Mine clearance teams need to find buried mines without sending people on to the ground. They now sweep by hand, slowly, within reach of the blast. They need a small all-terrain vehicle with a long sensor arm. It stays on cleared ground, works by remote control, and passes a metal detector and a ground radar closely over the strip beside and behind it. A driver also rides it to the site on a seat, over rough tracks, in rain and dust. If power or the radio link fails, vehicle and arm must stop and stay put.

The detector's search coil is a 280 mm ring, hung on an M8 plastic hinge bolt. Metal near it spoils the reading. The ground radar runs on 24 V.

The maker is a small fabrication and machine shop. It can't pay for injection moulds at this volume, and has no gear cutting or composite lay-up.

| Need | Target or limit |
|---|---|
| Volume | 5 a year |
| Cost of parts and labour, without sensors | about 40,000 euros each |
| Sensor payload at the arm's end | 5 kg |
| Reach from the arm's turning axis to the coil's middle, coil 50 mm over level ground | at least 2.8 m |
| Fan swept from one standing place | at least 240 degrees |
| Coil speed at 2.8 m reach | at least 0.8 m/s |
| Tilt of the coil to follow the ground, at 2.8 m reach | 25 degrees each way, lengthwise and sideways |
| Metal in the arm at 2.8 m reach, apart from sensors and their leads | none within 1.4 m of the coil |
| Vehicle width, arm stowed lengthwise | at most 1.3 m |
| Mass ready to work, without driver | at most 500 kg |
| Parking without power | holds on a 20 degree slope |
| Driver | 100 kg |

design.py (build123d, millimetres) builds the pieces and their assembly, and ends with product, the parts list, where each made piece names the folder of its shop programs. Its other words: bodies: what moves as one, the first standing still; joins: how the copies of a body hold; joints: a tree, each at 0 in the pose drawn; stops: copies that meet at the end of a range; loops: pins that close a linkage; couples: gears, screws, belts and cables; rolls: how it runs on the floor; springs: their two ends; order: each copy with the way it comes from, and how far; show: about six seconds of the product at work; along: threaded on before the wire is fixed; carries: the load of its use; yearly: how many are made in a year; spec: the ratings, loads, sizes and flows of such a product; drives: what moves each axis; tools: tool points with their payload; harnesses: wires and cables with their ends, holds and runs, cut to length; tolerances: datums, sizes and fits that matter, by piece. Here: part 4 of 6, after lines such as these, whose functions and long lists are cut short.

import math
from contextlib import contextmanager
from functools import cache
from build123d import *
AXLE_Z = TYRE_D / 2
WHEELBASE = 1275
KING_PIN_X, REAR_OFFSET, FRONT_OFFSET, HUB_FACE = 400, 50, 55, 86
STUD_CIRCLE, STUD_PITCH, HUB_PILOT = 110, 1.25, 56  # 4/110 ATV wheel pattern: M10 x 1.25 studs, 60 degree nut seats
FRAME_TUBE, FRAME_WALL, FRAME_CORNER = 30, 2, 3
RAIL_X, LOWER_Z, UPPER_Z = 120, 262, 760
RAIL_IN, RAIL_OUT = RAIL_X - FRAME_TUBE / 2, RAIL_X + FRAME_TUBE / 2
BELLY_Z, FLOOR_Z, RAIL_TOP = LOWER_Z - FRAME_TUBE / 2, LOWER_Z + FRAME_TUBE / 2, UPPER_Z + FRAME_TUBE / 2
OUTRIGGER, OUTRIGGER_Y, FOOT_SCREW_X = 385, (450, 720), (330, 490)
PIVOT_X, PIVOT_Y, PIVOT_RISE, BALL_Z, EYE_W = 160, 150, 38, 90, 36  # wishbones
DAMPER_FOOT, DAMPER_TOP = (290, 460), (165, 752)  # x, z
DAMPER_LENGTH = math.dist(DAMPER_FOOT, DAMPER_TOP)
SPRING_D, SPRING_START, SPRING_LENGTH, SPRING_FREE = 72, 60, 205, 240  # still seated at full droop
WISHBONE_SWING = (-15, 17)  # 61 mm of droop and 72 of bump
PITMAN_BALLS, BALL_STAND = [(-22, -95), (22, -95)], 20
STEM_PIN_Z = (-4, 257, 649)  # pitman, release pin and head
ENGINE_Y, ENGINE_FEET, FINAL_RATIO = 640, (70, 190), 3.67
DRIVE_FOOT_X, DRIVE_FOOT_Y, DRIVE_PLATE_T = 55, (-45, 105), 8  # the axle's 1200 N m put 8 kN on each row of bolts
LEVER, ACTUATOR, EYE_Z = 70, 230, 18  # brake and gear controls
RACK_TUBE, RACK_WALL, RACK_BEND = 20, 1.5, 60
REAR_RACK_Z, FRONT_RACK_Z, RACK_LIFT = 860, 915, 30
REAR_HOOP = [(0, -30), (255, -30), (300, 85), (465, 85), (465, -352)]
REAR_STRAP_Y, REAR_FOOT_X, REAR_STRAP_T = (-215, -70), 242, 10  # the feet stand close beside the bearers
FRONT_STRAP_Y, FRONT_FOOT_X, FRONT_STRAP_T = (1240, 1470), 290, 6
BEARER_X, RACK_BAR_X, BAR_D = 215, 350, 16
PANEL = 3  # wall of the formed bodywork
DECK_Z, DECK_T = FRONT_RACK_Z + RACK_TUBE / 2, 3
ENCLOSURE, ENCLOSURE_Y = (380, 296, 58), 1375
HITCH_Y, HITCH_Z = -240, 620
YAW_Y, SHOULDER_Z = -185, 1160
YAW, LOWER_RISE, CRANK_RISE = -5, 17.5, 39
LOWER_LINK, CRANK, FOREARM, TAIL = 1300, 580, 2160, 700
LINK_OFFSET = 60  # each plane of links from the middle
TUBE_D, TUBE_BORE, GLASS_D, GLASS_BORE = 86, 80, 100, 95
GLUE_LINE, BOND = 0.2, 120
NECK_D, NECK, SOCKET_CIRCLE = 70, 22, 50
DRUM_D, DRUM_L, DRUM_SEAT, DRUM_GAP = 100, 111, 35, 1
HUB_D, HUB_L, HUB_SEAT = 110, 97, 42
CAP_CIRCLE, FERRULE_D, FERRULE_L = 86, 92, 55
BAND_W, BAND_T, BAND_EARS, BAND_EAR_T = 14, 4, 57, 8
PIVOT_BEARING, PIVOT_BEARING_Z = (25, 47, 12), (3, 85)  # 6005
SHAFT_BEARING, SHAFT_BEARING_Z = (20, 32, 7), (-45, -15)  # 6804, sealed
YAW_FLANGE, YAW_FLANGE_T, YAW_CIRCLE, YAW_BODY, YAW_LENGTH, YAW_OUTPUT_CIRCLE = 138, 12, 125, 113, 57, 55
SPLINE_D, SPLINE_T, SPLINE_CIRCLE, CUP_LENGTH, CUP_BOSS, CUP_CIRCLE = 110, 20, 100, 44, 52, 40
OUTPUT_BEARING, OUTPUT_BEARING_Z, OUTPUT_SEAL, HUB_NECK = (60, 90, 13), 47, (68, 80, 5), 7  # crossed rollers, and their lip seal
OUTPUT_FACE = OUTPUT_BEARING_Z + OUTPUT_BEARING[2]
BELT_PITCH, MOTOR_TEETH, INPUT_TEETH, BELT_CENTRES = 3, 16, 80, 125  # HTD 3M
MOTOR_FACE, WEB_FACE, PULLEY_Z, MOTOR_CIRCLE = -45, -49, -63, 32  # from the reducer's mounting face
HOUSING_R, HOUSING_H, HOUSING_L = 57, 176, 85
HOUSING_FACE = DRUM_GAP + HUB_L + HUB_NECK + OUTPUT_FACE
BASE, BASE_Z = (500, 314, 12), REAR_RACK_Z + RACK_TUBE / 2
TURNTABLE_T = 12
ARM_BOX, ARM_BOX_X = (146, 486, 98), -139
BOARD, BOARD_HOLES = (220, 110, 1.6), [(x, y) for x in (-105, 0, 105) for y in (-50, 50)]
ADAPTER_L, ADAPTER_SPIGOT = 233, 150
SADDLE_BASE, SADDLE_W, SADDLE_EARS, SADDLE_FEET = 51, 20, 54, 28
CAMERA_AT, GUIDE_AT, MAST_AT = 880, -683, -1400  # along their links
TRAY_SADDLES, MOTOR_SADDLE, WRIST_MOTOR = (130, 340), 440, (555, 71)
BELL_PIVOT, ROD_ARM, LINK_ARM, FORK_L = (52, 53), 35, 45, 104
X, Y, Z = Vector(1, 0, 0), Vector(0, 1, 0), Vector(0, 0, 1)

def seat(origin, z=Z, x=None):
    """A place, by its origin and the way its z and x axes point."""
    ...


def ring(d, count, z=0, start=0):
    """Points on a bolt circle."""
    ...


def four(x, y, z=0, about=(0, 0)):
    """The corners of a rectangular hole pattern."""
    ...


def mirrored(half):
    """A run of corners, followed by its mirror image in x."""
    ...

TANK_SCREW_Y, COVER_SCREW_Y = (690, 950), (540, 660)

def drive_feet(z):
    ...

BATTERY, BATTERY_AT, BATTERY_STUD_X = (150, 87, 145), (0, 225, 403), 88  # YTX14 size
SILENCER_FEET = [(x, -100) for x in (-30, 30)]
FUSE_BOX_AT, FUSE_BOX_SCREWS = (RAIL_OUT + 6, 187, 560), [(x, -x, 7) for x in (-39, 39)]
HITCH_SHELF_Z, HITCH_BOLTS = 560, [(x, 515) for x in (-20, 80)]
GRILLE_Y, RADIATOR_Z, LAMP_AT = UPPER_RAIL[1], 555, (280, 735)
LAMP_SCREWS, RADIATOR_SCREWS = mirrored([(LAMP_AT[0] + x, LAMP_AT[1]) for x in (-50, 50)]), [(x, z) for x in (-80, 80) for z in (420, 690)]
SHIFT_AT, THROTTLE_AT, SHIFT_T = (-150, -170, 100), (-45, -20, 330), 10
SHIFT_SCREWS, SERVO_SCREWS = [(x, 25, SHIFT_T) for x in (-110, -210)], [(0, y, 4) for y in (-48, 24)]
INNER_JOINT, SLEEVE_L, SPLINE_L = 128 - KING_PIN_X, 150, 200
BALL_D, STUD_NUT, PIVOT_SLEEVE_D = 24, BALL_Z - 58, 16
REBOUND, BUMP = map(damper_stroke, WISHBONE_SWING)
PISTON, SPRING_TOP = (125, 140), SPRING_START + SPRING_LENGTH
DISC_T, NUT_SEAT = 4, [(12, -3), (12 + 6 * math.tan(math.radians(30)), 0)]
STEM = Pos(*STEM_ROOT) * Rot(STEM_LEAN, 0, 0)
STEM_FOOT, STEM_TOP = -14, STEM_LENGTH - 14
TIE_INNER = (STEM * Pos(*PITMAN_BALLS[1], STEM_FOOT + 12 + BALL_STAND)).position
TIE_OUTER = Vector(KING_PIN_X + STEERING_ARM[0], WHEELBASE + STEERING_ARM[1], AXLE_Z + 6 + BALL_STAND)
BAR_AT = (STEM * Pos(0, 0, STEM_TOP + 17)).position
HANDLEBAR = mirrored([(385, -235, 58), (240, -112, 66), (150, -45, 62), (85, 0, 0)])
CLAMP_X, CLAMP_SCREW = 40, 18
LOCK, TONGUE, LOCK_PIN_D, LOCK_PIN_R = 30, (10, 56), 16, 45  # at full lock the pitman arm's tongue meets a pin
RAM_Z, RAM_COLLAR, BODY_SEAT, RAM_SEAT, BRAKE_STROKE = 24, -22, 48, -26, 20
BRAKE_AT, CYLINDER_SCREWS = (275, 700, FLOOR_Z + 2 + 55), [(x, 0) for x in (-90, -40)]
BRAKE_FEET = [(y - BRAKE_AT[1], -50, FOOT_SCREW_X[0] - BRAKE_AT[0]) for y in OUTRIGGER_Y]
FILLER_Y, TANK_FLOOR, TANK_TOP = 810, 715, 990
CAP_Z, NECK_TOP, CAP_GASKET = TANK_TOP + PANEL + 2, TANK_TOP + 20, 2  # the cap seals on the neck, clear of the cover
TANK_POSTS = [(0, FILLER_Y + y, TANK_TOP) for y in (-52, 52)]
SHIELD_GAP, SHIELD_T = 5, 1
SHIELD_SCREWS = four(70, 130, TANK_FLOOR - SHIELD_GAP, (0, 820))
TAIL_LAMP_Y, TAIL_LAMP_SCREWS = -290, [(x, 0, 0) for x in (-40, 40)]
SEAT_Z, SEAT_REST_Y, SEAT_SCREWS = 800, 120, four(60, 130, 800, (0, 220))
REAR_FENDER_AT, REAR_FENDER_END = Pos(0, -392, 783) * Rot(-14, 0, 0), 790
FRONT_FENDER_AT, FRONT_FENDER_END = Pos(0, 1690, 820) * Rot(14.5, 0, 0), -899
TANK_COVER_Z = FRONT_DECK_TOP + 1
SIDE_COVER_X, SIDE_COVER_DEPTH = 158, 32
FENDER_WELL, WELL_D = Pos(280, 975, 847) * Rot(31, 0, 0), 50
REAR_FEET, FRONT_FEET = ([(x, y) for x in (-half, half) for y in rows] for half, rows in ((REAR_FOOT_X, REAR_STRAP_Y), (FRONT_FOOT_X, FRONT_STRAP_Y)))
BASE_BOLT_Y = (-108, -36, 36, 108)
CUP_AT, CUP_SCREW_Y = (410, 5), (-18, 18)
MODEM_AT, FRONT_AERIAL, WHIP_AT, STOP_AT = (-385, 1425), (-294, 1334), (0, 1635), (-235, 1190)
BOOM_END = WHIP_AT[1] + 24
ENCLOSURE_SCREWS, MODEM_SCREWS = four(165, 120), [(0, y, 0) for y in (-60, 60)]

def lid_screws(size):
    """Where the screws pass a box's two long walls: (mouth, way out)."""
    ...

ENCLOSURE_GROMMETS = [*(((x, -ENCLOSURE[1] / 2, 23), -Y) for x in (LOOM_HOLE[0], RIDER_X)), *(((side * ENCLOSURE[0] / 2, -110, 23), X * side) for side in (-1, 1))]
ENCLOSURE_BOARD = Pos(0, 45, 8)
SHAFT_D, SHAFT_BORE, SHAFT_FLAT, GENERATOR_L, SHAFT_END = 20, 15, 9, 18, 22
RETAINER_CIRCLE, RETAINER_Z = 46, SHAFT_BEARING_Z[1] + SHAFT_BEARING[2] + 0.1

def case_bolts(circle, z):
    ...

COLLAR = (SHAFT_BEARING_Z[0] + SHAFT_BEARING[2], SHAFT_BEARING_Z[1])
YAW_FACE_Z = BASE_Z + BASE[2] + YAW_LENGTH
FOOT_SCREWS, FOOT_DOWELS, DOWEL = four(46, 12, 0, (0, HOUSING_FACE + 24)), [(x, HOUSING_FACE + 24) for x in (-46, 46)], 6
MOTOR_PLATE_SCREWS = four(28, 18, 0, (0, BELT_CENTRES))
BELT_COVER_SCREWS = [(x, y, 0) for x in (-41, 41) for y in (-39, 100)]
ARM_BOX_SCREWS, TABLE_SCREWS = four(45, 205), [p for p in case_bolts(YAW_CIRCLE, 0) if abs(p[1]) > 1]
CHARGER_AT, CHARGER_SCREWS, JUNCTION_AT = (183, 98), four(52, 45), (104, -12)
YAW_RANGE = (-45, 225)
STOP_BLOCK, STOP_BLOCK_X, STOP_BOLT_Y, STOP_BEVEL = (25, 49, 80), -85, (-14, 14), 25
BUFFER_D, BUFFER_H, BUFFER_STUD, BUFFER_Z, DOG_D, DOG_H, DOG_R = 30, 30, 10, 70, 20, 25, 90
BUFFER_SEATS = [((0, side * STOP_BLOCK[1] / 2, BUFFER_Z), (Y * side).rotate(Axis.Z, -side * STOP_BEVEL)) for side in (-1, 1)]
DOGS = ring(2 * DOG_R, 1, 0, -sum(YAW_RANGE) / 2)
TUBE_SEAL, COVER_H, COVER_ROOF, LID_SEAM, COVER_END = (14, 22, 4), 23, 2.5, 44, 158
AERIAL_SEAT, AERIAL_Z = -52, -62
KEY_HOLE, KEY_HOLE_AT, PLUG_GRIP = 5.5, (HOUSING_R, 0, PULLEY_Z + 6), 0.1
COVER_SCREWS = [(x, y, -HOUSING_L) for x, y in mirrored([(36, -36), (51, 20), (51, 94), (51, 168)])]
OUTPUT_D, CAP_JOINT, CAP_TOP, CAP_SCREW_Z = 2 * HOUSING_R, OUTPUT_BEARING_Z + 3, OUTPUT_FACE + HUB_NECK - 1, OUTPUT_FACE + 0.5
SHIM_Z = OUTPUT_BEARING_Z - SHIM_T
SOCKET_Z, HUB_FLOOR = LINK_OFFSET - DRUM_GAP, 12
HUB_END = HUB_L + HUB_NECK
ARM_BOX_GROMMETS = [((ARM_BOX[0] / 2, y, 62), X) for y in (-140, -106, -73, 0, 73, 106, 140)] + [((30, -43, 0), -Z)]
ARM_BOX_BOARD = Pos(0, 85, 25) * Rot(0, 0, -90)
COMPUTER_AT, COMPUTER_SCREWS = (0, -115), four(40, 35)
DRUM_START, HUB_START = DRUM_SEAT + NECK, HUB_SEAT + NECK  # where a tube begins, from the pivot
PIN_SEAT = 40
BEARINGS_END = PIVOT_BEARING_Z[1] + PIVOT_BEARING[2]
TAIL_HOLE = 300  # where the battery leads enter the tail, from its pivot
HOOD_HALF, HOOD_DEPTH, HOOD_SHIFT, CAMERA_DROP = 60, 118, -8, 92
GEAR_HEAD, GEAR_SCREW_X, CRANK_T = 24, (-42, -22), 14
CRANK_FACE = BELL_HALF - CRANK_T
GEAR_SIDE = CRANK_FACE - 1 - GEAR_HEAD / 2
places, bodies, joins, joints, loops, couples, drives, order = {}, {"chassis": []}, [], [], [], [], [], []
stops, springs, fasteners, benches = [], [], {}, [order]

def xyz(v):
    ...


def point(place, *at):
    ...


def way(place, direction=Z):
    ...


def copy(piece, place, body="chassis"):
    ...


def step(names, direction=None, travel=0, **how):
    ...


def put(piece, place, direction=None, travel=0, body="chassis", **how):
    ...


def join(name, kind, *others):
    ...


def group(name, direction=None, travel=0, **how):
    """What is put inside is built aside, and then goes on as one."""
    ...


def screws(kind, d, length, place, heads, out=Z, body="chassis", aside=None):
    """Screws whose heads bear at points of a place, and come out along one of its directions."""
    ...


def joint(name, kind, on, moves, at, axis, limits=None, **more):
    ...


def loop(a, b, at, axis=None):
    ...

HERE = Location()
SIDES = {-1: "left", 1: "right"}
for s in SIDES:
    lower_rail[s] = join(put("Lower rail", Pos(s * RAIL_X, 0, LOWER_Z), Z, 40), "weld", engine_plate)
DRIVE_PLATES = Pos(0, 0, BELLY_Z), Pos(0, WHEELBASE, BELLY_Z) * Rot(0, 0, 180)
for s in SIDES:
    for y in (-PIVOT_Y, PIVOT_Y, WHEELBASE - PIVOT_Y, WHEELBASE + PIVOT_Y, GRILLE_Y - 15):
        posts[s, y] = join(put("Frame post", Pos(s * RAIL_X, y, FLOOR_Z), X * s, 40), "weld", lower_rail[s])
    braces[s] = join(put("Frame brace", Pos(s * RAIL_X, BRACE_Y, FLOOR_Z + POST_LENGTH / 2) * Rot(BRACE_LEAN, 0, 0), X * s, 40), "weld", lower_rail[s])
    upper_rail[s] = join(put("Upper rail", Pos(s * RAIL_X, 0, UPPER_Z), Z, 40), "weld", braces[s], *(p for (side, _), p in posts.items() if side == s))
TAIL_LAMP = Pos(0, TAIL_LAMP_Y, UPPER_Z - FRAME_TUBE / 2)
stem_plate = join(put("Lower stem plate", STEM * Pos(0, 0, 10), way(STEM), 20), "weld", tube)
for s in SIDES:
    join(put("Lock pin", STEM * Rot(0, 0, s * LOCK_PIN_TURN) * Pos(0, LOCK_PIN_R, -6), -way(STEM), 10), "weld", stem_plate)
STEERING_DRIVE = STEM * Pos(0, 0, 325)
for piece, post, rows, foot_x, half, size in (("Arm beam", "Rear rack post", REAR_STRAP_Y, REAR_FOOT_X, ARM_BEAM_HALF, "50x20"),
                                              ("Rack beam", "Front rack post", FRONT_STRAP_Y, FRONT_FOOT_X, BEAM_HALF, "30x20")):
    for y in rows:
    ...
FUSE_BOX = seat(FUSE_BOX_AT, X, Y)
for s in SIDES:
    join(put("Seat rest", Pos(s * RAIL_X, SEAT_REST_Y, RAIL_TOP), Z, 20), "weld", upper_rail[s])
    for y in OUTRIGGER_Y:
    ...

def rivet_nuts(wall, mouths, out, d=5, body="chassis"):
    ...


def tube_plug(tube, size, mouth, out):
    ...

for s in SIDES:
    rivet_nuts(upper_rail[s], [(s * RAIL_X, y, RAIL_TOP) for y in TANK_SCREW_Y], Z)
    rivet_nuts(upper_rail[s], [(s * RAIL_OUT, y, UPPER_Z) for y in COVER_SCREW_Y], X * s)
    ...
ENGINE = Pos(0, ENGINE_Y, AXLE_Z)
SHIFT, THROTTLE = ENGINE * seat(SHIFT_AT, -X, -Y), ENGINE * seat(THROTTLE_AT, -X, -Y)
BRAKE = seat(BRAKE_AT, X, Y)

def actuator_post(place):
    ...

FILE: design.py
def linear_control(name, place, lever_body, stroke, sprung=False):
    """An actuator from a bracket to a lever's pin; the bracket's face is z = 0 of the place."""
    tail, pin, along = place * Pos(-ACTUATOR, LEVER, 0), place * Pos(0, LEVER, 0), way(place, X)
    case, ram = name + " actuator", name + " ram"
    if sprung:
        with group(name + " strut", way(place), 60):
            unit = step([copy("Brake actuator", tail, case), copy("Brake rod", pin, ram)])
            spring = put("Brake spring", tail * seat((BODY_SEAT, 0, RAM_Z), X), along, ACTUATOR, case)
            put("Spring seat", pin * seat((RAM_SEAT, 0, RAM_Z), X, -Z), body=ram, path=[xyz(along * -2), xyz(way(place) * 50)])
        springs.append({"copy": spring, "from": [case, xyz(point(tail, BODY_SEAT, 0, RAM_Z))], "to": [ram, xyz(point(pin, RAM_SEAT, 0, RAM_Z))]})
    else:
        unit = step([copy("Actuator body", tail, case), copy("Actuator rod", pin, ram)], way(place), 60)
    for eye, body in ((tail, "chassis"), (pin, lever_body)):
        put("Shoulder screw", eye * Pos(0, 0, EYE_Z + 12), way(place), 30, body)
    joint(name + " actuator pivot", "hinge", "chassis", case, tail.position, way(place), [-5, 5])
    joint(name, "slide", case, ram, point(pin, -80, 0, RAM_Z), along, stroke)
    joint(lever_body, "hinge", "chassis", lever_body, place.position, way(place), [-20, 20])
    loop(ram, lever_body, point(pin, 0, 0, RAM_Z), way(place))
    drives.append({"joint": name, "by": unit, "rated": 500, "peak": 750, "speed": 25})


steering = step([copy("Steering gearmotor", STEERING_DRIVE), copy("Steering output", STEERING_DRIVE, "stem")], path=[xyz(way(STEM) * -70), [0, -350, 0], [600, 0, 0]])
screws("Cap screw", 6, 16, STEERING_DRIVE, four(32, 32, 5))
with group("engine", path=[[0, 0, 35], [700, 0, 0]]):
    engine, output, _, spindle = step([copy("Engine", ENGINE), copy("Transmission output", ENGINE, "drive line"),
                                       copy("Shift lever", SHIFT * Pos(0, 0, SHIFT_T), "shift lever"), copy("Throttle spindle", THROTTLE, "throttle")])
    servo = step([copy("Throttle servo", THROTTLE), copy("Servo output", THROTTLE, "throttle")], -X, 120)
    screws("Cap screw", 4, 12, THROTTLE, SERVO_SCREWS)
    with group("shift bracket", -X, 70):
        put("Shift bracket", SHIFT)
        actuator_post(SHIFT * Pos(0, 0, SHIFT_T))
    screws("Cap screw", 6, 20, SHIFT, SHIFT_SCREWS)
screws("Hex bolt", 10, 25, Pos(0, ENGINE_Y, BELLY_Z), four(*ENGINE_FEET, -4), -Z)
linear_control("gear selector", SHIFT * Pos(0, 0, SHIFT_T), "shift lever", [-20, 20])
joint("throttle", "hinge", "chassis", "throttle", THROTTLE.position, -X, [0, 80])
drives.append({"joint": "throttle", "by": servo, "rated": 1.5, "peak": 3, "speed": 240})
joint("drive line", "hinge", "chassis", "drive line", ENGINE.position, Y)

put("Rear propeller shaft", Pos(0, 125, AXLE_Z), -Y, 560, "drive line")
put("Front propeller shaft", Pos(0, ENGINE_Y + 275, AXLE_Z), body="drive line", path=[[0, 240, 0], [500, 0, 0]])
REAR_DRIVE, FRONT_DRIVE = Pos(0, 0, AXLE_Z), Pos(0, WHEELBASE, AXLE_Z) * Rot(0, 0, 180)
_, pinion, crown = step([copy("Final drive", REAR_DRIVE), copy("Drive pinion", REAR_DRIVE, "drive line"), copy("Rear crown wheel", REAR_DRIVE, "rear axle")], -Y, 350)
_, front_pinion, front_crown, planet, *side_gears = step(
    [copy("Final drive", FRONT_DRIVE), copy("Drive pinion", FRONT_DRIVE, "drive line"), copy("Front crown wheel", FRONT_DRIVE, "front axle"),
     copy("Differential pinion", FRONT_DRIVE, "differential"),
     *(copy("Front side gear", seat(FRONT_DRIVE.position, Z, X * s), f"{side} side gear") for s, side in SIDES.items())], path=[[0, 45, 0], [0, 0, 35], [400, 0, 0]])
for plate in DRIVE_PLATES:
    screws("Hex bolt", 8, 25, plate, drive_feet(-DRIVE_PLATE_T), -Z)
joint("rear axle", "hinge", "chassis", "rear axle", REAR_DRIVE.position, -X)
couples.append({"follows": "drive line", "drive": "rear axle", "ratio": FINAL_RATIO, "between": [pinion, crown], "unit": True})
# All four wheels are always driven: the clutch that frees the front pair is left off
joint("front axle", "hinge", "chassis", "front axle", FRONT_DRIVE.position, -X)
couples.append({"follows": "front axle", "drive": "drive line", "ratio": 1 / FINAL_RATIO, "between": [front_crown, front_pinion], "unit": True})
joint("differential", "hinge", "front axle", "differential", FRONT_DRIVE.position, Z)
for s, side in SIDES.items():
    joint(f"{side} side gear", "hinge", "front axle", f"{side} side gear", (s * 50, WHEELBASE, AXLE_Z), -X)
couples += [{"follows": "differential", "drive": "right side gear", "ratio": 16 / 10, "between": [planet, side_gears[1]], "unit": True},
            {"follows": "left side gear", "drive": "differential", "ratio": -10 / 16, "between": [side_gears[0], planet], "unit": True}]
# The engine drives through its belt transmission. The brake is that of the rear wheels: its spring gives some 700 N m, and a 20 degree slope asks 460
drives.append({"joint": "rear axle", "by": [engine, output], "rated": 600, "peak": 1200, "speed": 3000, "brake": True})

put("Silencer", HERE, -Y, 1100)
screws("Hex bolt", 8, 20, HERE, [(*p, HITCH_SHELF_Z - 5) for p in SILENCER_FEET], -Z)
vehicle_battery = put("Vehicle battery", Pos(*BATTERY_AT), path=[[0, 0, 8], [0, -200, 0], [400, 0, 0]])
BATTERY_TOP = Pos(*BATTERY_AT) * Pos(0, 0, BATTERY[2])
put("Battery bar", BATTERY_TOP, path=[[0, -200, 0], [400, 0, 0]])
step([copy("Battery stud", BATTERY_TOP * Pos(s * BATTERY_STUD_X, 0, 13)) for s in SIDES], Z, 170)
step([copy("Lock nut M6", Pos(*BATTERY_AT) * seat((s * BATTERY_STUD_X, 0, -3), -Z)) for s in SIDES], -Z, 15)
step([copy("Lock nut M6", BATTERY_TOP * Pos(s * BATTERY_STUD_X, 0, 3)) for s in SIDES], Z, 15)
put("Fuse box", FUSE_BOX, X, 30)
screws("Cap screw", 5, 12, FUSE_BOX, FUSE_BOX_SCREWS)
put("Radiator", Pos(0, GRILLE_Y, 0), path=[[0, -10, 0], [0, 0, 20]])
screws("Button screw", 6, 12, HERE, [(x, GRILLE_Y + 2, z) for x, z in RADIATOR_SCREWS], Y)
step([copy("Headlamp", Pos(s * LAMP_AT[0], GRILLE_Y + 2, LAMP_AT[1])) for s in SIDES], Y, 100)
screws("Button screw", 6, 12, HERE, [(x, GRILLE_Y, z) for x, z in LAMP_SCREWS], -Y)
put("Tail lamp", TAIL_LAMP, Z, 20)
screws("Button screw", 4, 10, TAIL_LAMP * Pos(0, 0, -3), TAIL_LAMP_SCREWS, -Z)

# ---------------------------------------------------------------- steering gear, tank and bodywork
join(put("Stem bush", STEM * Pos(0, 0, 10), way(STEM), 20), "press", stem_plate)
with group("tank", Z, 120):
    put("Fuel tank", HERE)
    put("Heat shield", HERE, -Z, 20)
    screws("Button screw", 5, 10, Pos(0, 0, -SHIELD_T), SHIELD_SCREWS, -Z)
screws("Cap screw", 5, 16, HERE, [(x, y, RAIL_TOP + 6) for x in (-RAIL_X, RAIL_X) for y in TANK_SCREW_Y])
for s in SIDES:
    put("Footwell", seat((0, sum(OUTRIGGER_Y) / 2, FLOOR_Z), Z, X * s), X * s, 340)
screws("Button screw", 5, 12, HERE, [(s * x, y, FLOOR_Z + 2) for s in SIDES for x in FOOT_SCREW_X[s > 0:] for y in OUTRIGGER_Y])
with group("brake", Z, 60):
    put("Brake bracket", BRAKE)
    actuator_post(BRAKE)
    step([copy("Master cylinder", BRAKE)], -X, 40)
    screws("Cap screw", 6, 16, BRAKE, [(*p, 0) for p in CYLINDER_SCREWS])
screws("Cap screw", 5, 16, BRAKE, BRAKE_FEET, Y)
put("Brake pedal", BRAKE, X, 50, "brake pedal")
linear_control("brake", BRAKE, "brake pedal", [0, BRAKE_STROKE], sprung=True)
last_on_frame = order[-1]["put"][0]

for s, side in SIDES.items():
    step([copy("Cover spacer", seat((s * RAIL_OUT, y, UPPER_Z), X * s)) for y in COVER_SCREW_Y], X * s, 60)
    put(f"{side.title()} side cover", seat((s * SIDE_COVER_X, 0, 0), X * s, Y * s), X * s, 60)
    screws("Cap screw", 5, 65, HERE, [(s * (SIDE_COVER_X + SIDE_COVER_DEPTH + PANEL), y, UPPER_Z) for y in COVER_SCREW_Y], X * s)
fender = put("Front fender", FRONT_FENDER_AT, Z, 450)
join(put("Fender well", FENDER_WELL, way(FENDER_WELL), 30), "snap", fender)
put("Tank cover", Pos(0, 0, TANK_COVER_Z), Z, 140)
screws("Button screw", 5, 12, Pos(0, 0, PANEL + 0.05), TANK_POSTS)  # the formed sheet is thickest at its crown
with group("fuel cap", Z, 25):
    put("Fuel cap", Pos(0, FILLER_Y, CAP_Z))
    put("Cap gasket", seat((0, FILLER_Y, NECK_TOP + CAP_GASKET), -Z), -Z, 25)
with group("rear body", Z, 450):
    put("Rear fender", REAR_FENDER_AT)
    put("Seat", HERE, Z, 80)
    screws("Button screw", 6, 12, Pos(0, 0, -PANEL), SEAT_SCREWS, -Z)

pitman = put("Pitman arm", STEM * Pos(0, 0, STEM_FOOT), body="stem", path=[xyz(way(STEM) * -14), [100, 0, 0]])
join(put("Stem collar", STEM * Pos(0, 0, 26), X, 100, "stem"), "clamp", put("Steering stem", STEM, way(STEM), 700, "stem"))
# To ride by hand, the upper of these two screws and the brake strut come out; the thumb levers work throttle and gears through the vehicle board
for z, half, length in ((STEM_PIN_Z[0], 20, 50), (STEM_PIN_Z[1], 15, 40)):
    screws("Cap screw", 6, length, STEM, [(-half, 0, z)], -X, "stem")
    put("Lock nut M6", STEM * seat((half, 0, z), X), X, 15, "stem")
for s, side in SIDES.items():
    inner, outer = (Vector(s * p.X, p.Y, p.Z) for p in (TIE_INNER, TIE_OUTER))
    along = (outer - inner).normalized()
    up = along.cross((Z + way(STEM)).cross(along))
    balls = [(seat(inner, way(STEM)), "stem"), (Pos(outer), f"front {side} carrier")]
    step([copy("Tie rod", seat(inner, up, along), f"{side} tie rod"), *(copy("Rod end ball", *ball) for ball in balls)], path=[[0, 20, 15], [s * 550, 0, 0]])
    screws("Cap screw", 10, 60, balls[0][0], [(0, 0, 14)], Z, "stem", aside=[[s * 500, 200, 0]])
    put("Lock nut M10", balls[0][0] * seat((0, 0, -BALL_STAND - 12), -Z), body="stem", path=[xyz(way(STEM) * -15), [s * 500, 0, 0]])
    joint(f"{side} tie rod", "ball", "stem", f"{side} tie rod", inner, along, [-40, 40])
    loop(f"{side} tie rod", f"front {side} carrier", outer)


# ---------------------------------------------------------------- suspension: double wishbones and a coil-over damper at each wheel
def pivot_bolts(at, out, asides=((), ()), body="chassis"):
    reach = EYE_W / 2 + 3
    screws("Hex bolt", 10, 55, HERE, [p + out * reach for p in at], out, body)
    for p, aside in zip(at, asides):
        put("Lock nut M10", seat(p - out * reach, -out), body=body, path=[xyz(out * -18), *aside])


def eye_sleeve(at, body):
    put("Pivot sleeve", seat(at - Y * EYE_W / 2, Y), Y, EYE_W + 5, body)


def half_shaft(name, corner, driver):
    """From the final drive to the wheel of a corner."""
    inner, inward = corner * Pos(INNER_JOINT, 0, 0), way(corner, -X)
    first, sleeve, shaft, second, wheel = (f"{name} {part}" for part in ("inner spider", "sleeve", "half shaft", "outer spider", "wheel"))
    step([copy("Inner yoke", inner, driver), copy("Joint spider", inner, first), copy("Half shaft sleeve", inner, sleeve), copy("Half shaft", corner, shaft),
          copy("Joint spider", corner, second), copy("Stub axle", corner, wheel)], inward, 150)
    joint(first, "hinge", driver, first, inner.position, Y, [-35, 35])
    joint(sleeve, "hinge", first, sleeve, inner.position, Z, [-35, 35])
    joint(shaft, "slide", sleeve, shaft, point(inner, SLEEVE_L - 30, 0, 0), -inward, [-15, 15])
    joint(second, "hinge", shaft, second, corner.position, Z, [-35, 35])
    joint(name + " stub axle", "hinge", second, wheel, corner.position, Y, [-35, 35])


def coil_over(name, end, foot, top, outward):
    case, ram, strut = name + " damper", name + " damper rod", seat(foot, top - foot, Y.cross(top - foot))
    with group(name + " strut", way(strut, outward), 60):
        unit = step([copy("Damper", strut, case), copy("Damper rod", strut, ram)])
        spring = put(end + " suspension spring", strut * Pos(0, 0, SPRING_START), way(strut), DAMPER_LENGTH, case)
        put("Damper collar", strut, way(strut, -X), 50, ram)
        eye_sleeve(foot, name + " upper wishbone")
        eye_sleeve(top, "chassis")
    pivot_bolts([foot], Y, body=name + " upper wishbone")
    pivot_bolts([top], Y)
    joint(ram, "hinge", "chassis", ram, top, Y, [-10, 10])
    joint(case, "slide", ram, case, point(strut, 0, 0, PISTON[1]), -way(strut), [round(BUMP - 0.01, 2), round(REBOUND + 0.01, 2)])
    loop(case, name + " upper wishbone", foot, Y)
    springs.append({"copy": spring, "from": [case, xyz(point(strut, 0, 0, SPRING_START))], "to": [ram, xyz(point(strut, 0, 0, SPRING_TOP))]})
    stops.extend({"joint": name + " lower wishbone", "at": swing, "between": unit} for swing in WISHBONE_SWING)


for axle, end in ((0, "Rear"), (WHEELBASE, "Front")):
    for s, side in SIDES.items():
        name, corner = f"{end.lower()} {side}", seat((s * KING_PIN_X, axle, AXLE_Z), Z, X * s)
        upright, carrier, wheel = seat(corner.position, Z * s, X * s), name + " carrier", name + " wheel"
        with group(name + " corner", X * s, 120):
            step([copy(end + " hub carrier", upright, carrier), copy("Wheel hub", upright, wheel)])
            for up, level in ((-1, "lower"), (1, "upper")):
                arm, outer = f"{name} {level} wishbone", corner * Pos(0, 0, up * BALL_Z)
                pivots = [Vector(s * PIVOT_X, axle + y, outer.position.Z + PIVOT_RISE) for y in (-s * PIVOT_Y, s * PIVOT_Y)]
                unit = [copy(f"{end} {level} wishbone", outer, arm), *(copy("Pivot sleeve", seat(p - Y * EYE_W / 2, Y)) for p in pivots)]
                if axle:
                    step([*unit, copy("Ball stud", seat(outer.position, Z * up), carrier)], Z * up, 80)
                    put("Lock nut M10", outer * seat((0, 0, -up * STUD_NUT), Z * -up), Z * -up, 15, carrier)
                else:
                    eye_sleeve(outer.position, arm)
                    step(unit, Z * up, 80)
                    pivot_bolts([outer.position], Y, body=arm)
                joint(arm, "hinge", "chassis", arm, pivots[0], Y * -s, list(WISHBONE_SWING))
            half_shaft(name, corner, f"{side} side gear" if axle else "rear axle")
            put("Axle nut", corner * seat((100, 0, 0), X), X * s, 25, wheel)
        for fore in (-1, 1):
            pivot_bolts([Vector(s * PIVOT_X, axle + fore * PIVOT_Y, AXLE_Z + PIVOT_RISE + z) for z in (-BALL_Z, BALL_Z)], -Y if axle else Y * -fore,
                        ([[0, 0, -200]], [[0, 0, 60], [s * 600, 0, 0]]) if axle and fore < 0 else ((), ()))
        coil_over(name, end, *(Vector(s * x, axle, z) for x, z in (DAMPER_FOOT, DAMPER_TOP)), X * s)
        low, high = (point(corner, 0, 0, z) for z in (-BALL_Z, BALL_Z))
        if axle:
            ball = Pos(s * TIE_OUTER.X, TIE_OUTER.Y, TIE_OUTER.Z)
            screws("Cap screw", 10, 60, ball, [(0, 0, 14)], Z, carrier)
            put("Lock nut M10", ball * seat((0, 0, -BALL_STAND - 12), -Z), -Z, 20, carrier)
            joint(carrier, "ball", name + " lower wishbone", carrier, low, Z, {"tilt": [-20, 20], "lean": [-20, 20], "turn": [-35, 35]})
        else:
            joint(carrier, "hinge", name + " lower wishbone", carrier, low, Y * s, list(WISHBONE_SWING))
        loop(name + " upper wishbone", carrier, high, None if axle else Y)
        for row in (36, 69):  # of the wheel bearing
            loop(carrier, wheel, point(corner, row, 0, 0), X)

# ---------------------------------------------------------------- handlebar
STEM_HEAD = STEM * Pos(0, 0, STEM_TOP)
stem_head = put("Stem head", STEM_HEAD, way(STEM), 40, "stem")
screws("Cap screw", 6, 60, STEM_HEAD, [(0, 26, -12)], Y, "stem")
put("Lock nut M6", STEM_HEAD * seat((0, -26, -12), -Y), way(STEM, -Y), 15, "stem")
handlebar = put("Handlebar", Pos(BAR_AT), way(STEM), 30, "stem")
clamps = step([copy("Handlebar clamp", STEM_HEAD * seat((x, 0, 17), X, Y), "stem") for x in (-CLAMP_X, CLAMP_X)], way(STEM), 30)
join(handlebar, "clamp", stem_head, *clamps)
put("Instrument pod", STEM_HEAD * Pos(0, 0, 34), way(STEM), 50, "stem")
screws("Cap screw", 6, 35, STEM_HEAD, [(x, y, 34 + 3 * (y > 0)) for x, y, _ in four(CLAMP_X, CLAMP_SCREW)], Z, "stem")
for end, before in ((HANDLEBAR[0], HANDLEBAR[1]), (HANDLEBAR[-1], HANDLEBAR[-2])):
    out = (Vector(end) - Vector(before)).normalized()
    bar_end = seat(BAR_AT + Vector(end), out, Z.cross(out) * math.copysign(1, end[0]))
    join(put("Lever pod", bar_end, out, 190, "stem"), "clamp", handlebar)  # by its own two screws, which are left off
    join(put("Grip", bar_end, out, 130, "stem"), "press", handlebar)
joint("steering", "hinge", "chassis", "stem", STEM.position, way(STEM), [-LOCK, LOCK])
stops += [{"joint": "steering", "at": s * LOCK, "between": [pitman, f"Lock pin-{k}"]} for k, s in enumerate(SIDES, 1)]
drives.append({"joint": "steering", "by": steering, "rated": 60, "peak": 100, "speed": 30})

# ---------------------------------------------------------------- wheels, hitch and racks
tyres = {}
for axle, end, offset in ((0, "Rear", REAR_OFFSET), (WHEELBASE, "Front", FRONT_OFFSET)):
    for s, side in SIDES.items():
        wheel = f"{end.lower()} {side} wheel"
        hub = seat((s * (KING_PIN_X + offset), axle, AXLE_Z), X * s, Y)
        tyres.setdefault(end.lower() + " axle", []).append(step([copy(end + " tyre", hub, wheel), copy(end + " rim", hub, wheel)], X * s, 260)[0])
        step([copy("Wheel nut", hub * Pos(*p), wheel) for p in ring(STUD_CIRCLE, 4, HUB_FACE - offset + DISC_T, 45)], X * s, 25)

HITCH = seat((0, HITCH_Y, HITCH_Z), -Y, X)

with group("hitch", -Y, 60):
    put("Hitch bracket", HITCH)
    put("Hitch fitting", HITCH, -Y, 20)
    screws("Cap screw", 10, 30, HITCH, [(0, 0, -12)], -Z)
screws("Hex bolt", 8, 30, HITCH, [(x, z - HITCH_Z, 0) for x, z in HITCH_BOLTS])
step([copy("Lock nut M8", seat((x, HITCH_Y + 17, z), Y)) for x, z in HITCH_BOLTS], path=[[0, 15, 0], [0, 0, -300]])

for piece, feet, z in (("Rear rack spacer", REAR_FEET, REAR_RACK_Z), ("Rack spacer", FRONT_FEET, FRONT_RACK_Z)):
    step([copy(piece, Pos(*p, z - RACK_LIFT)) for p in feet], Z, 20)
with group("rear rack", Z, 120):
    under, back = REAR_RACK_Z - RACK_TUBE / 2, REAR_HOOP[4][1]
    hoop = put("Rear hoop", Pos(0, 0, REAR_RACK_Z))
    bearers = [join(put("Rack bearer", Pos(s * BEARER_X, 0, REAR_RACK_Z), Z, 30), "weld", hoop) for s in SIDES]
    bars = [join(put("Rack bar", seat((s * RACK_BAR_X, back + RACK_TUBE / 2, under + BAR_D / 2), Y), Z, 30), "weld", hoop) for s in SIDES]
    CUP = Pos(*CUP_AT, under)
    join(put("Cup plate", CUP, -Z, 20), "weld", hoop, bars[1])
    put("Bottle cup", CUP, Z, 20)
    screws("Button screw", 5, 12, CUP, [(0, y, 6) for y in CUP_SCREW_Y])
    for y in REAR_STRAP_Y:
        join(put("Rear rack strap", Pos(0, y, under), -Z, 20), "weld", *bearers)
    join(put("Grab rail", Pos(0, back, REAR_RACK_Z + RACK_TUBE / 2), Z, 20), "weld", hoop)
screws("Hex bolt", 8, 30, HERE, [(*p, under) for p in REAR_FEET])


def fit_board(box, size, place, board, grommets, body):
    """Rivet nuts, standoffs, controller board and grommets in an open box."""
    for mouth, out in lid_screws(size):
        rivet_nuts(box, [point(place, *mouth)], way(place, out), 4, body)
    # The standoffs are self-clinching, and drawn without their heads
    for x, y in BOARD_HOLES:
        join(put(f"Standoff {board.position.Z:.0f}", place * board * Pos(x, y, -board.position.Z), -Z, 30, body), "press", box)
    name = put("Controller board", place * board, Z, 110, body)
    screws("Cap screw", 3, 6, place * board, [(*p, BOARD[2]) for p in BOARD_HOLES], Z, body)
    return name, [put("Grommet", place * seat(mouth, out), way(place, out), 12, body) for mouth, out in grommets]


def fit_lid(piece, place, size, body, away):
    top = place * Pos(0, 0, size[2] + 4) * Rot(180, 0, 0)
    with group(piece.lower(), path=[[0, 0, 25], xyz(away * 350)]):
        join(put(piece, top, body=body), "glue", put(piece + " gasket", top * Pos(0, 0, 2), -Z, 30, body))
    for side in (0, 2):
        pair = lid_screws(size)[side:side + 2]
        screws("Button screw", 4, 10, place, [mouth + out * 2.3 for mouth, out in pair], pair[0][1], body)


DECK = Pos(0, 0, DECK_Z + DECK_T)
FRONT_BOX = DECK * Pos(0, ENCLOSURE_Y, 0)
with group("front rack", Z, 60):
    hoop = put("Front hoop", Pos(0, 0, FRONT_RACK_Z))
    for y in FRONT_STRAP_Y:
        join(put("Front rack strap", Pos(0, y, FRONT_RACK_Z - RACK_TUBE / 2), -Z, 20), "weld", hoop)
    boom = join(put("Aerial boom", Pos(0, 0, FRONT_RACK_Z), Y, 20), "weld", hoop)
    tube_plug(boom, "30x20", (0, BOOM_END, FRONT_RACK_Z), Y)
    step([copy("Deck spacer", Pos(*p, FRONT_RACK_Z - RACK_TUBE / 2)) for p in FRONT_FEET], Z, 30)
    with group("front deck", Z, 40):
        rivet_nuts(put("Front deck", Pos(0, 0, DECK_Z)), [point(FRONT_BOX, *p) for p in ENCLOSURE_SCREWS], Z)
        step([copy("Modem aerial", DECK * Pos(*p)) for p in mirrored([FRONT_AERIAL])], Z, 20)
        screws("Cap screw", 8, 16, DECK, [(*p, -DECK_T) for p in mirrored([FRONT_AERIAL])], -Z)
        step([*(copy("Deck radio", DECK * Pos(*p)) for p in mirrored([MODEM_AT])), copy("Stop button", DECK * Pos(*STOP_AT))], Z, 20)
        under_deck = [(x, y + p[1]) for x, y in mirrored([MODEM_AT]) for p in MODEM_SCREWS] + [(STOP_AT[0] + x, STOP_AT[1]) for x in (-15, 15)]
        screws("Button screw", 4, 10, DECK, [(*p, -DECK_T) for p in under_deck], -Z)
    put("Whip aerial", DECK * Pos(*WHIP_AT), Z, 20)
    screws("Cap screw", 8, 16, DECK, [(*WHIP_AT, -DECK_T - FRAME_WALL)], -Z)
screws("Hex bolt", 8, 55, DECK, [(*p, 0) for p in FRONT_FEET])
with group("front enclosure", Z, 80):
    vehicle_board, front_grommets = fit_board(put("Front enclosure", FRONT_BOX), ENCLOSURE, FRONT_BOX, ENCLOSURE_BOARD, ENCLOSURE_GROMMETS, "chassis")
screws("Button screw", 5, 12, FRONT_BOX, [(x, y, 2) for x, y, _ in ENCLOSURE_SCREWS])

# ---------------------------------------------------------------- arm base, built and run on the bench
YOKE = Pos(0, YAW_Y, SHOULDER_Z) * Rot(0, 0, YAW)  # x toward the counterweight, y along the shoulder
SHOULDER, ACROSS = YOKE.position, way(YOKE, Y)
UP_LOWER = way(YOKE * Rot(0, LOWER_RISE, 0), -X)
UP_CRANK = way(YOKE * Rot(0, -CRANK_RISE, 0), X)
LOWER_ELBOW, CRANK_TOP = SHOULDER + UP_LOWER * LOWER_LINK, SHOULDER + UP_CRANK * CRANK
UPPER_ELBOW = LOWER_ELBOW + UP_CRANK * CRANK
BASE_PLATE, TABLE = Pos(0, YAW_Y, BASE_Z), YOKE * Pos(0, 0, -HOUSING_H)
YAW_DRIVE = Pos(0, YAW_Y, YAW_FACE_Z) * Rot(0, 0, YAW) * Rot(0, 180, 0)
SHOULDER_DRIVE = {s: YOKE * seat((0, s * HOUSING_FACE, 0), Y * -s, X * -s) for s in SIDES}
ARM_CASE = TABLE * Pos(ARM_BOX_X, 0, 0)
REDUCER_RATIO = 160  # 800 with the belt; the motor limits what yaw is rated for, the reducer what the shoulders are


def bearing(piece, place, inner_body, outer_body):
    return [copy(piece + " inner ring", place, inner_body), copy(piece + " outer ring", place, outer_body)]


def reducer_stage(name, kind, place, link, output_place):
    """Input shaft on its bearings, wave generator and strain wave gear."""
    out, fast = way(place), name + " input"
    with group(name + " shaft", out, 90):
        shaft = put("Input shaft", place, body=fast)
        for z, side in zip(SHAFT_BEARING_Z, (-1, 1)):
            inner, outer = step(bearing("Shaft bearing", place * Pos(0, 0, z), fast, "yoke"), out * side, 40)
            join(inner, "press", shaft)
            if side < 0:
                put("Shaft spacer", place * Pos(0, 0, COLLAR[0]), out, 60, "yoke")
    put("Bearing retainer", place * Pos(0, 0, RETAINER_Z), out, 35, "yoke")
    screws("Button screw", 4, 10, place, ring(RETAINER_CIRCLE, 3, RETAINER_Z + 2, 90), Z, "yoke")
    put("Generator spacer", place * Pos(0, 0, SHAFT_BEARING_Z[1] + SHAFT_BEARING[2]), out, 40, fast)
    generator = join(put(kind + " wave generator", place, out, 30, fast), "press", shaft)
    put("Circlip", place * Pos(0, 0, GENERATOR_L), out, 10, fast)
    _, cup = step([copy(kind + " reducer", place, "yoke"), copy(kind + " flexspline", output_place, link)], out, 30)
    joint(fast, "hinge", "yoke", fast, point(place, 0, 0, -25), out)
    couples.append({"follows": fast, "drive": name, "ratio": -REDUCER_RATIO, "between": [generator, cup], "unit": True})
    return shaft


def belt_stage(name, kind, place, **rating):
    """Servo motor, pulleys and belt."""
    out, fast, rotor = way(place), name + " input", name + " rotor"
    motor_at = seat(point(place, 0, BELT_CENTRES, MOTOR_FACE), out, way(YOKE, -X))
    motor = step([copy(kind + " motor", motor_at, "yoke"), copy(kind + " rotor", motor_at, rotor)], out, 70)
    small = join(put("Motor pulley", motor_at * Pos(0, 0, PULLEY_Z - MOTOR_FACE), -out, 45, rotor), "glue", motor[1])
    large = put("Input pulley", place * Pos(0, 0, PULLEY_Z), -out, 45, fast)
    put("Set screw", place * seat((SHAFT_FLAT + 16, 0, PULLEY_Z + 6), X), way(place, X), 55, fast)
    belt = put("Toothed belt", place * Pos(0, 0, PULLEY_Z), body="yoke", in_place="wound")  # it is slipped on while the motor is slid inward
    screws("Button screw", 4, 10, motor_at, ring(MOTOR_CIRCLE, 4, -4), -Z, "yoke")  # all four lie clear of the belt, and lock its tension
    joint(rotor, "hinge", "yoke", rotor, motor_at.position, out)
    couples.append({"follows": rotor, "drive": fast, "between": [small, large], "belt": belt})
    drives.append({"joint": name, "by": motor, "speed": 30, **rating})


def tube_end(centre, seat_at, along, body, socket):
    """A tube end bonded into a socket, at its distance from a pivot. Its screws are potted in the same epoxy and stay for good: a link is changed whole."""
    place = seat(centre + along * seat_at, along, ACROSS)
    name = join(put("Tube end", place, along, 30, body), "glue", socket)
    screws("Cap screw", 6, 25, place, ring(SOCKET_CIRCLE, 4, 16, 45), Z, body)
    return name


def plane_of(pivot, side):
    return pivot + ACROSS * (side * LINK_OFFSET)


def drum_place(pivot, side, along):
    return seat(pivot + ACROSS * (side * DRUM_GAP), ACROSS * side, along)


def link_tube(piece, centre, start, along, body, on):
    return join(put(piece, seat(centre + along * start, along, ACROSS), along, BOND + 10, body), "glue", on)


def ferrule(centre, start, along, body, tube, direction, travel):
    place = seat(centre + along * start, along, ACROSS.cross(along))
    sleeve = join(put("Tube ferrule", place, direction, travel, body), "glue", tube)
    halves = [place * Pos(0, 0, FERRULE_L - BAND_W - 1) * Rot(0, 0, turn) for turn in (0, 180)]
    join(sleeve, "clamp", *(put("Ferrule clamp", half, way(half, Y), 50, body) for half in halves))
    for half in halves:
        screws("Cap screw", 4, 16, half, [(BAND_EARS, BAND_EAR_T, BAND_W / 2)], Y, body)


def drum_cap(place, body):
    put("Drum cap", place * Pos(0, 0, DRUM_L), way(place), 20, body)
    screws("Button screw", 4, 10, place, ring(CAP_CIRCLE, 4, DRUM_L + 3, 45), Z, body)


def pin_knuckle(name, pivot, side, along, body, tube):
    """A drum with its pin, bonded on the far end of a tube that runs along toward it."""
    place = drum_place(pivot, side, -along)
    with group(name, along, BOND + 10):
        drum = put("Pin drum", place, body=body)
        put("Pivot pin", place * Rot(180, 0, 0), -way(place), 60, body)
        put("Pin locknut", place * Pos(0, 0, PIN_SEAT), way(place), 80, body)
        drum_cap(place, body)
        join(tube_end(plane_of(pivot, side), DRUM_SEAT, -along, body, drum), "glue", tube)


link_tubes = {}
with group("arm base", Z, 150):
    put("Yaw housing", YAW_DRIVE, body="yoke")
    reducer_stage("J1 yaw", "Yaw", YAW_DRIVE, "chassis", YAW_DRIVE)
    screws("Cap screw", 6, 25, YAW_DRIVE, case_bolts(YAW_CIRCLE, YAW_FLANGE_T), Z, "yoke")
    turntable = put("Turntable", TABLE, Z, 40, "yoke")
    join(turntable, "press", *step([copy("Dowel", TABLE * Pos(x, s * y, -TURNTABLE_T), "yoke") for x, y in FOOT_DOWELS for s in SIDES], Z, 20))
    screws("Cap screw", 6, 25, TABLE, TABLE_SCREWS, Z, "yoke")
    put("Motor plate", YAW_DRIVE, Z, 20, "yoke")
    screws("Button screw", 4, 12, TABLE, [(x, y, 4) for x, y, _ in MOTOR_PLATE_SCREWS], Z, "yoke")
    belt_stage("J1 yaw", "Yaw", YAW_DRIVE, rated=90, peak=250, brake=True)
    step([copy("Yaw dog", TABLE * Pos(x, y, -TURNTABLE_T - DOG_H), "yoke") for x, y, _ in DOGS], -Z, 30)
    screws("Cap screw", 10, 35, TABLE * Pos(0, 0, -TURNTABLE_T - DOG_H), DOGS, -Z, "yoke")
    with group("belt cover", Z, 30):
        join(put("Belt cover", TABLE, body="yoke"), "press", put("Cable tube seal", TABLE * Pos(0, 0, COVER_H), Z, 10, "yoke"))
    put("Belt lid", TABLE, way(TABLE, X), 100, "yoke")
    screws("Cap screw", 4, 30, TABLE * Pos(0, 0, COVER_H), BELT_COVER_SCREWS, Z, "yoke")
    for s, name, link, along, length, piece, ferrules in ((-1, "J2 lower link", "lower link", UP_LOWER, LOWER_LINK, "Lower tube", 2), (1, "J3 crank", "crank", UP_CRANK, CRANK, "Crank tube", 1)):
        drive, hub, centre = SHOULDER_DRIVE[s], drum_place(SHOULDER, s, along), plane_of(SHOULDER, s)
        out, turning = way(drive), seat(drive.position, way(drive), along)
        with group(name + " drive", Z, 40):
            housing = put("Shoulder housing", drive, body="yoke")
            shaft = reducer_stage(name, "Shoulder", drive, link, turning)
            put("Output flange", turning, out, 20, link)
            put("Output sleeve", drive, out, 70, "yoke")
            put("Flange shim", drive * Pos(0, 0, SHIM_Z), out, 20, link)
            put("Sleeve shim", drive * Pos(0, 0, SHIM_Z), out, 20, "yoke")
            step(bearing("Output bearing", drive * Pos(0, 0, OUTPUT_BEARING_Z), link, "yoke"), out, 20)
            with group(name + " cap", out, 20):
                join(put("Output cap", drive, body="yoke"), "press", put("Output seal", drive * Pos(0, 0, OUTPUT_FACE + 0.5), out, 10, "yoke"))
            screws("Cap screw", 5, 70, drive, case_bolts(SPLINE_CIRCLE, CAP_SCREW_Z), Z, "yoke")
            belt_stage(name, "Shoulder", drive, rated=178, peak=360, brake=True)
            join(put("Shaft plug", drive * seat((0, 0, PULLEY_Z), -Z), -out, 35, name + " input"), "press", shaft)
            join(put("Key hole plug", drive * seat(KEY_HOLE_AT, X), way(drive, X), 10, "yoke"), "press", housing)
            put("Shoulder cover", drive, -out, 20, "yoke")
            screws("Button screw", 4, 10, drive * Pos(0, 0, -3), COVER_SCREWS, -Z, "yoke")
            with group(link, out, 20):  # bonded in a jig, from hub to pivot pin
                end = tube_end(centre, HUB_SEAT, along, link, put("Link hub", hub, body=link))
                link_tubes[s] = link_tube(piece, centre, HUB_START, along, link, end)
                for k in range(ferrules):
                    ferrule(centre, HUB_START + k * FERRULE_L, along, link, link_tubes[s], along, length)
                pin_knuckle(link + " pin", SHOULDER + along * length, s, along, link, link_tubes[s])
            screws("Cap screw", 8, 40, hub, ring(CUP_CIRCLE, 8, HUB_END - HUB_FLOOR), -Z, link)
            mast = drive * seat((0, AERIAL_SEAT, AERIAL_Z), -Y, X)
            put("Aerial stud", mast * Pos(0, 0, 13), Z, 15, "yoke")
            put("Modem aerial", mast, Z, 20, "yoke")
        screws("Cap screw", 8, 25, TABLE, [(x, s * y, -TURNTABLE_T) for x, y, _ in FOOT_SCREWS], -Z, "yoke")
    with group("base plate", -Z, 150):
        plate = put("Base plate", BASE_PLATE)
        join(put("Cable tube", BASE_PLATE, Z, 20), "press", plate)
        YAW_STOP = BASE_PLATE * Pos(STOP_BLOCK_X, 0, BASE[2])
        put("Stop block", YAW_STOP, Z, 20)
        screws("Cap screw", 10, 30, YAW_STOP, [(0, y, -BASE[2]) for y in STOP_BOLT_Y], -Z)
        for at, out in BUFFER_SEATS:
            put("Buffer", YAW_STOP * seat(at, out), out, BUFFER_STUD + 5)
    screws("Cap screw", 10, 25, BASE_PLATE, ring(YAW_OUTPUT_CIRCLE, 8, 0, YAW), -Z)
lower_tube, crank_tube = link_tubes.values()
screws("Cap screw", 8, 20, BASE_PLATE, [(x, y, BASE[2] - 8) for x in (-BEARER_X, BEARER_X) for y in BASE_BOLT_Y], aside=[[0, 0, 15], [0, -450, 0]])
CHARGER, JUNCTION = (BASE_PLATE * Pos(*p, BASE[2]) for p in (CHARGER_AT, JUNCTION_AT))
put("Charger", CHARGER, Z, 30)
screws("Cap screw", 4, 30, CHARGER * Pos(0, 0, 21), CHARGER_SCREWS, aside=[[0, 0, 12], [500, 0, 0]])
put("Junction box", JUNCTION, path=[[0, 0, 5], [150, 0, 0]])
screws("Cap screw", 4, 30, JUNCTION, [(0, y, 21) for y in (-24, 24)], aside=[[0, 0, 28], [500, -200, 0]])
with group("arm box", Z, 30):
    arm_board, arm_grommets = fit_board(put("Arm box", ARM_CASE, body="yoke"), ARM_BOX, ARM_CASE, ARM_BOX_BOARD, ARM_BOX_GROMMETS, "yoke")
    COMPUTER = ARM_CASE * Pos(*COMPUTER_AT, 2)
    put("Computer", COMPUTER, Z, 110, "yoke")
    screws("Button screw", 4, 8, COMPUTER * Pos(0, 0, -2), COMPUTER_SCREWS, -Z, "yoke")
screws("Button screw", 5, 12, ARM_CASE, [(x, y, 2) for x, y, _ in ARM_BOX_SCREWS], Z, "yoke")
joint("J1 yaw", "hinge", "chassis", "yoke", YAW_DRIVE.position, Z, [end - YAW for end in YAW_RANGE])
joint("J2 lower link", "hinge", "yoke", "lower link", point(SHOULDER_DRIVE[-1], 0, 0, OUTPUT_FACE), ACROSS, [-LOWER_RISE, 85 - LOWER_RISE])
# The controller keeps the crank 30 to 150 degrees from the lower link, and keeps forearm and counterweight off the vehicle and the ground.
# J3 is given the range that it has with the lower link at 35 degrees, which takes in the level forearm of mapping
SPREAD, MAPPING_LIFT = 180 - LOWER_RISE - CRANK_RISE, 35 - LOWER_RISE
FOLDING = [SPREAD - 150, SPREAD - 30]
joint("J3 crank", "hinge", "yoke", "crank", point(SHOULDER_DRIVE[1], 0, 0, OUTPUT_FACE), -ACROSS, [end - MAPPING_LIFT for end in FOLDING], after={"J2 lower link": MAPPING_LIFT})


# ---------------------------------------------------------------- upper and front link, bonded in jigs
def bearing_knuckle(piece, place, body, pin_body):
    drum, between = put(piece, place, body=body), place * Pos(0, 0, PIVOT_BEARING_Z[0] + PIVOT_BEARING[2])
    step(bearing("Pivot bearing", place * Pos(0, 0, PIVOT_BEARING_Z[0]), pin_body, body), way(place), DRUM_L)
    put("Bearing spacer", between, way(place), DRUM_L, body)
    put("Inner spacer", between, way(place), DRUM_L, pin_body)
    step(bearing("Pivot bearing", place * Pos(0, 0, PIVOT_BEARING_Z[1]), pin_body, body), way(place), 30)
    return drum


def lock_knuckle(place, body, pin_body):
    """The nut clamps both inner rings and their spacer against the pin's collar."""
    put("Pin locknut", place * Pos(0, 0, BEARINGS_END), way(place), 20, pin_body)
    drum_cap(place, body)


def saddle_caps(places_, saddles, tube, body):
    for place, saddle in zip(places_, saddles):
        join(tube, "clamp", saddle, put("Saddle cap", place, way(place, Y), 50, body))
        screws("Cap screw", 5, 16, place, [(x, 6, 0) for x in (-SADDLE_EARS, SADDLE_EARS)], Y, body)


def saddle_place(link, x, toward):
    """On a link's tube, its base toward +z or -z of the link."""
    return link * seat((x, 0, 0), X * -toward, Y)


LOWER = seat(plane_of(SHOULDER, -1), ACROSS.cross(UP_LOWER), UP_LOWER)  # each link: x along it, z up from it
FRONT = seat(plane_of(LOWER_ELBOW, 1), UP_CRANK.cross(ACROSS), UP_CRANK)
CRANK_LINK = seat(plane_of(SHOULDER, 1), way(FRONT), UP_CRANK)
TAIL_LINK = seat(plane_of(CRANK_TOP, -1), way(LOWER), -UP_LOWER)

TAIL_DRUM, WEIGHT_BOX = drum_place(CRANK_TOP, -1, UP_LOWER), TAIL_LINK * Pos(TAIL, 0, 0)
with group("upper link", -ACROSS, 130):
    centre = TAIL_LINK.position
    drum = bearing_knuckle("Bearing drum", TAIL_DRUM, "upper link", "crank")
    ends = [tube_end(centre, DRUM_SEAT, UP_LOWER * side, "upper link", drum) for side in (1, -1)]
    upper_tube = link_tube("Upper tube", centre, DRUM_START, UP_LOWER, "upper link", ends[0])
    pin_knuckle("upper elbow pin", UPPER_ELBOW, -1, UP_LOWER, "upper link", upper_tube)
    tail_tube = link_tube("Tail tube", centre, DRUM_START, -UP_LOWER, "upper link", ends[1])
    put("Tube grommet", TAIL_LINK * seat((TAIL_HOLE, 0, -TUBE_D / 2), -Z), -way(TAIL_LINK), 12, "upper link")
    ferrule(centre, DRUM_START, -UP_LOWER, "upper link", tail_tube, -UP_LOWER, TAIL)
    with group("weight front", -UP_LOWER, BOND + 10):
        wall = put("Weight front", WEIGHT_BOX, body="upper link")
        join(tube_end(WEIGHT_BOX.position, 0, UP_LOWER, "upper link", wall), "glue", tail_tube)
lock_knuckle(TAIL_DRUM, "upper link", "crank")

ELBOW_DRUM, TOP_DRUM = drum_place(LOWER_ELBOW, 1, UP_CRANK), drum_place(UPPER_ELBOW, 1, -UP_CRANK)
SIDEWAYS = FRONT * Rot(90, 0, 0)  # x along the front link, y away from it, z across
FORK = SIDEWAYS * Pos(-FOREARM, 0, 0)
PLUG = FORK * seat((FORK_L, 0, 0), X, Y)
with group("front link", ACROSS, 130):
    centre = FRONT.position
    drum = bearing_knuckle("Bearing drum", ELBOW_DRUM, "front link", "lower link")
    ends = [tube_end(centre, DRUM_SEAT, UP_CRANK * side, "front link", drum) for side in (1, -1)]
    front_tube = link_tube("Front tube", centre, DRUM_START, UP_CRANK, "front link", ends[0])
    with group("upper elbow bearings", UP_CRANK, BOND + 10):
        drum = bearing_knuckle("End drum", TOP_DRUM, "front link", "upper link")
        join(tube_end(plane_of(UPPER_ELBOW, 1), DRUM_SEAT, -UP_CRANK, "front link", drum), "glue", front_tube)
    adapter = link_tube("Forearm adapter", centre, DRUM_START, -UP_CRANK, "front link", ends[1])
    glass_tube = join(put("Glass tube", PLUG, -UP_CRANK, ADAPTER_SPIGOT + 10, "front link"), "glue", adapter)
lock_knuckle(ELBOW_DRUM, "front link", "lower link")
lock_knuckle(TOP_DRUM, "front link", "upper link")
joint("crank pivot", "hinge", "crank", "upper link", plane_of(CRANK_TOP, -1), ACROSS, FOLDING)
joint("lower elbow", "hinge", "lower link", "front link", plane_of(LOWER_ELBOW, 1), -ACROSS, FOLDING)
loop("upper link", "front link", plane_of(UPPER_ELBOW, 1), ACROSS)

# ---------------------------------------------------------------- camera, instruments and wrist drives
HOOD = LOWER * Pos(CAMERA_AT, 0, -SADDLE_BASE)
CAMERA = HOOD * Pos(53, HOOD_SHIFT, -CAMERA_DROP)
with group("camera", -way(LOWER), 60):
    saddles = [put("Camera saddle", saddle_place(LOWER, CAMERA_AT, -1), body="lower link")]
    put("Camera hood", HOOD, -way(LOWER), 20, "lower link")
    screws("Button screw", 5, 12, HOOD, [(0, y, -2) for y in (-SADDLE_FEET, SADDLE_FEET)], -Z, "lower link")
    put("Stereo camera", CAMERA, -way(LOWER), 60, "lower link")
    for s in SIDES:
        screws("Button screw", 4, 8, CAMERA, [(x, s * HOOD_HALF, 0) for x in (-13, 13)], Y * s, "lower link")
saddle_caps([saddle_place(LOWER, CAMERA_AT, -1)], saddles, lower_tube, "lower link")

MOTOR_PLATE = FRONT * Pos(0, 0, SADDLE_BASE)
wrist_motors = {}
with group("wrist drives", way(FRONT), 60):
    saddles = [put("Tube saddle", saddle_place(FRONT, MOTOR_SADDLE, 1), body="front link")]
    put("Wrist motor plate", MOTOR_PLATE, way(FRONT), 20, "front link")
    screws("Button screw", 5, 12, MOTOR_PLATE, [(MOTOR_SADDLE, y, 4) for y in (-SADDLE_FEET, SADDLE_FEET)], Z, "front link")
    for s, side in SIDES.items():
        head, crank = SIDEWAYS * Pos(*WRIST_MOTOR, s * GEAR_SIDE), SIDEWAYS * Pos(*WRIST_MOTOR, s * (CRANK_FACE + CRANK_T / 2))
        wrist_motors[s] = step([copy("Wrist gearmotor", head, "front link"), copy("Wrist output", head * Rot(0, 90 - 90 * s, 0), f"{side} wrist crank")], way(FRONT), 40)
        screws("Button screw", 4, 10, head, [(x, -20, 0) for x in GEAR_SCREW_X], -Y, "front link")
        put("Wrist crank", crank * Rot(0, 90 - 90 * s, 0), way(SIDEWAYS) * s, 15, f"{side} wrist crank")
        put("Crank screw", crank * seat((0, -12, 0), -Y), -way(FRONT), 12, f"{side} wrist crank")
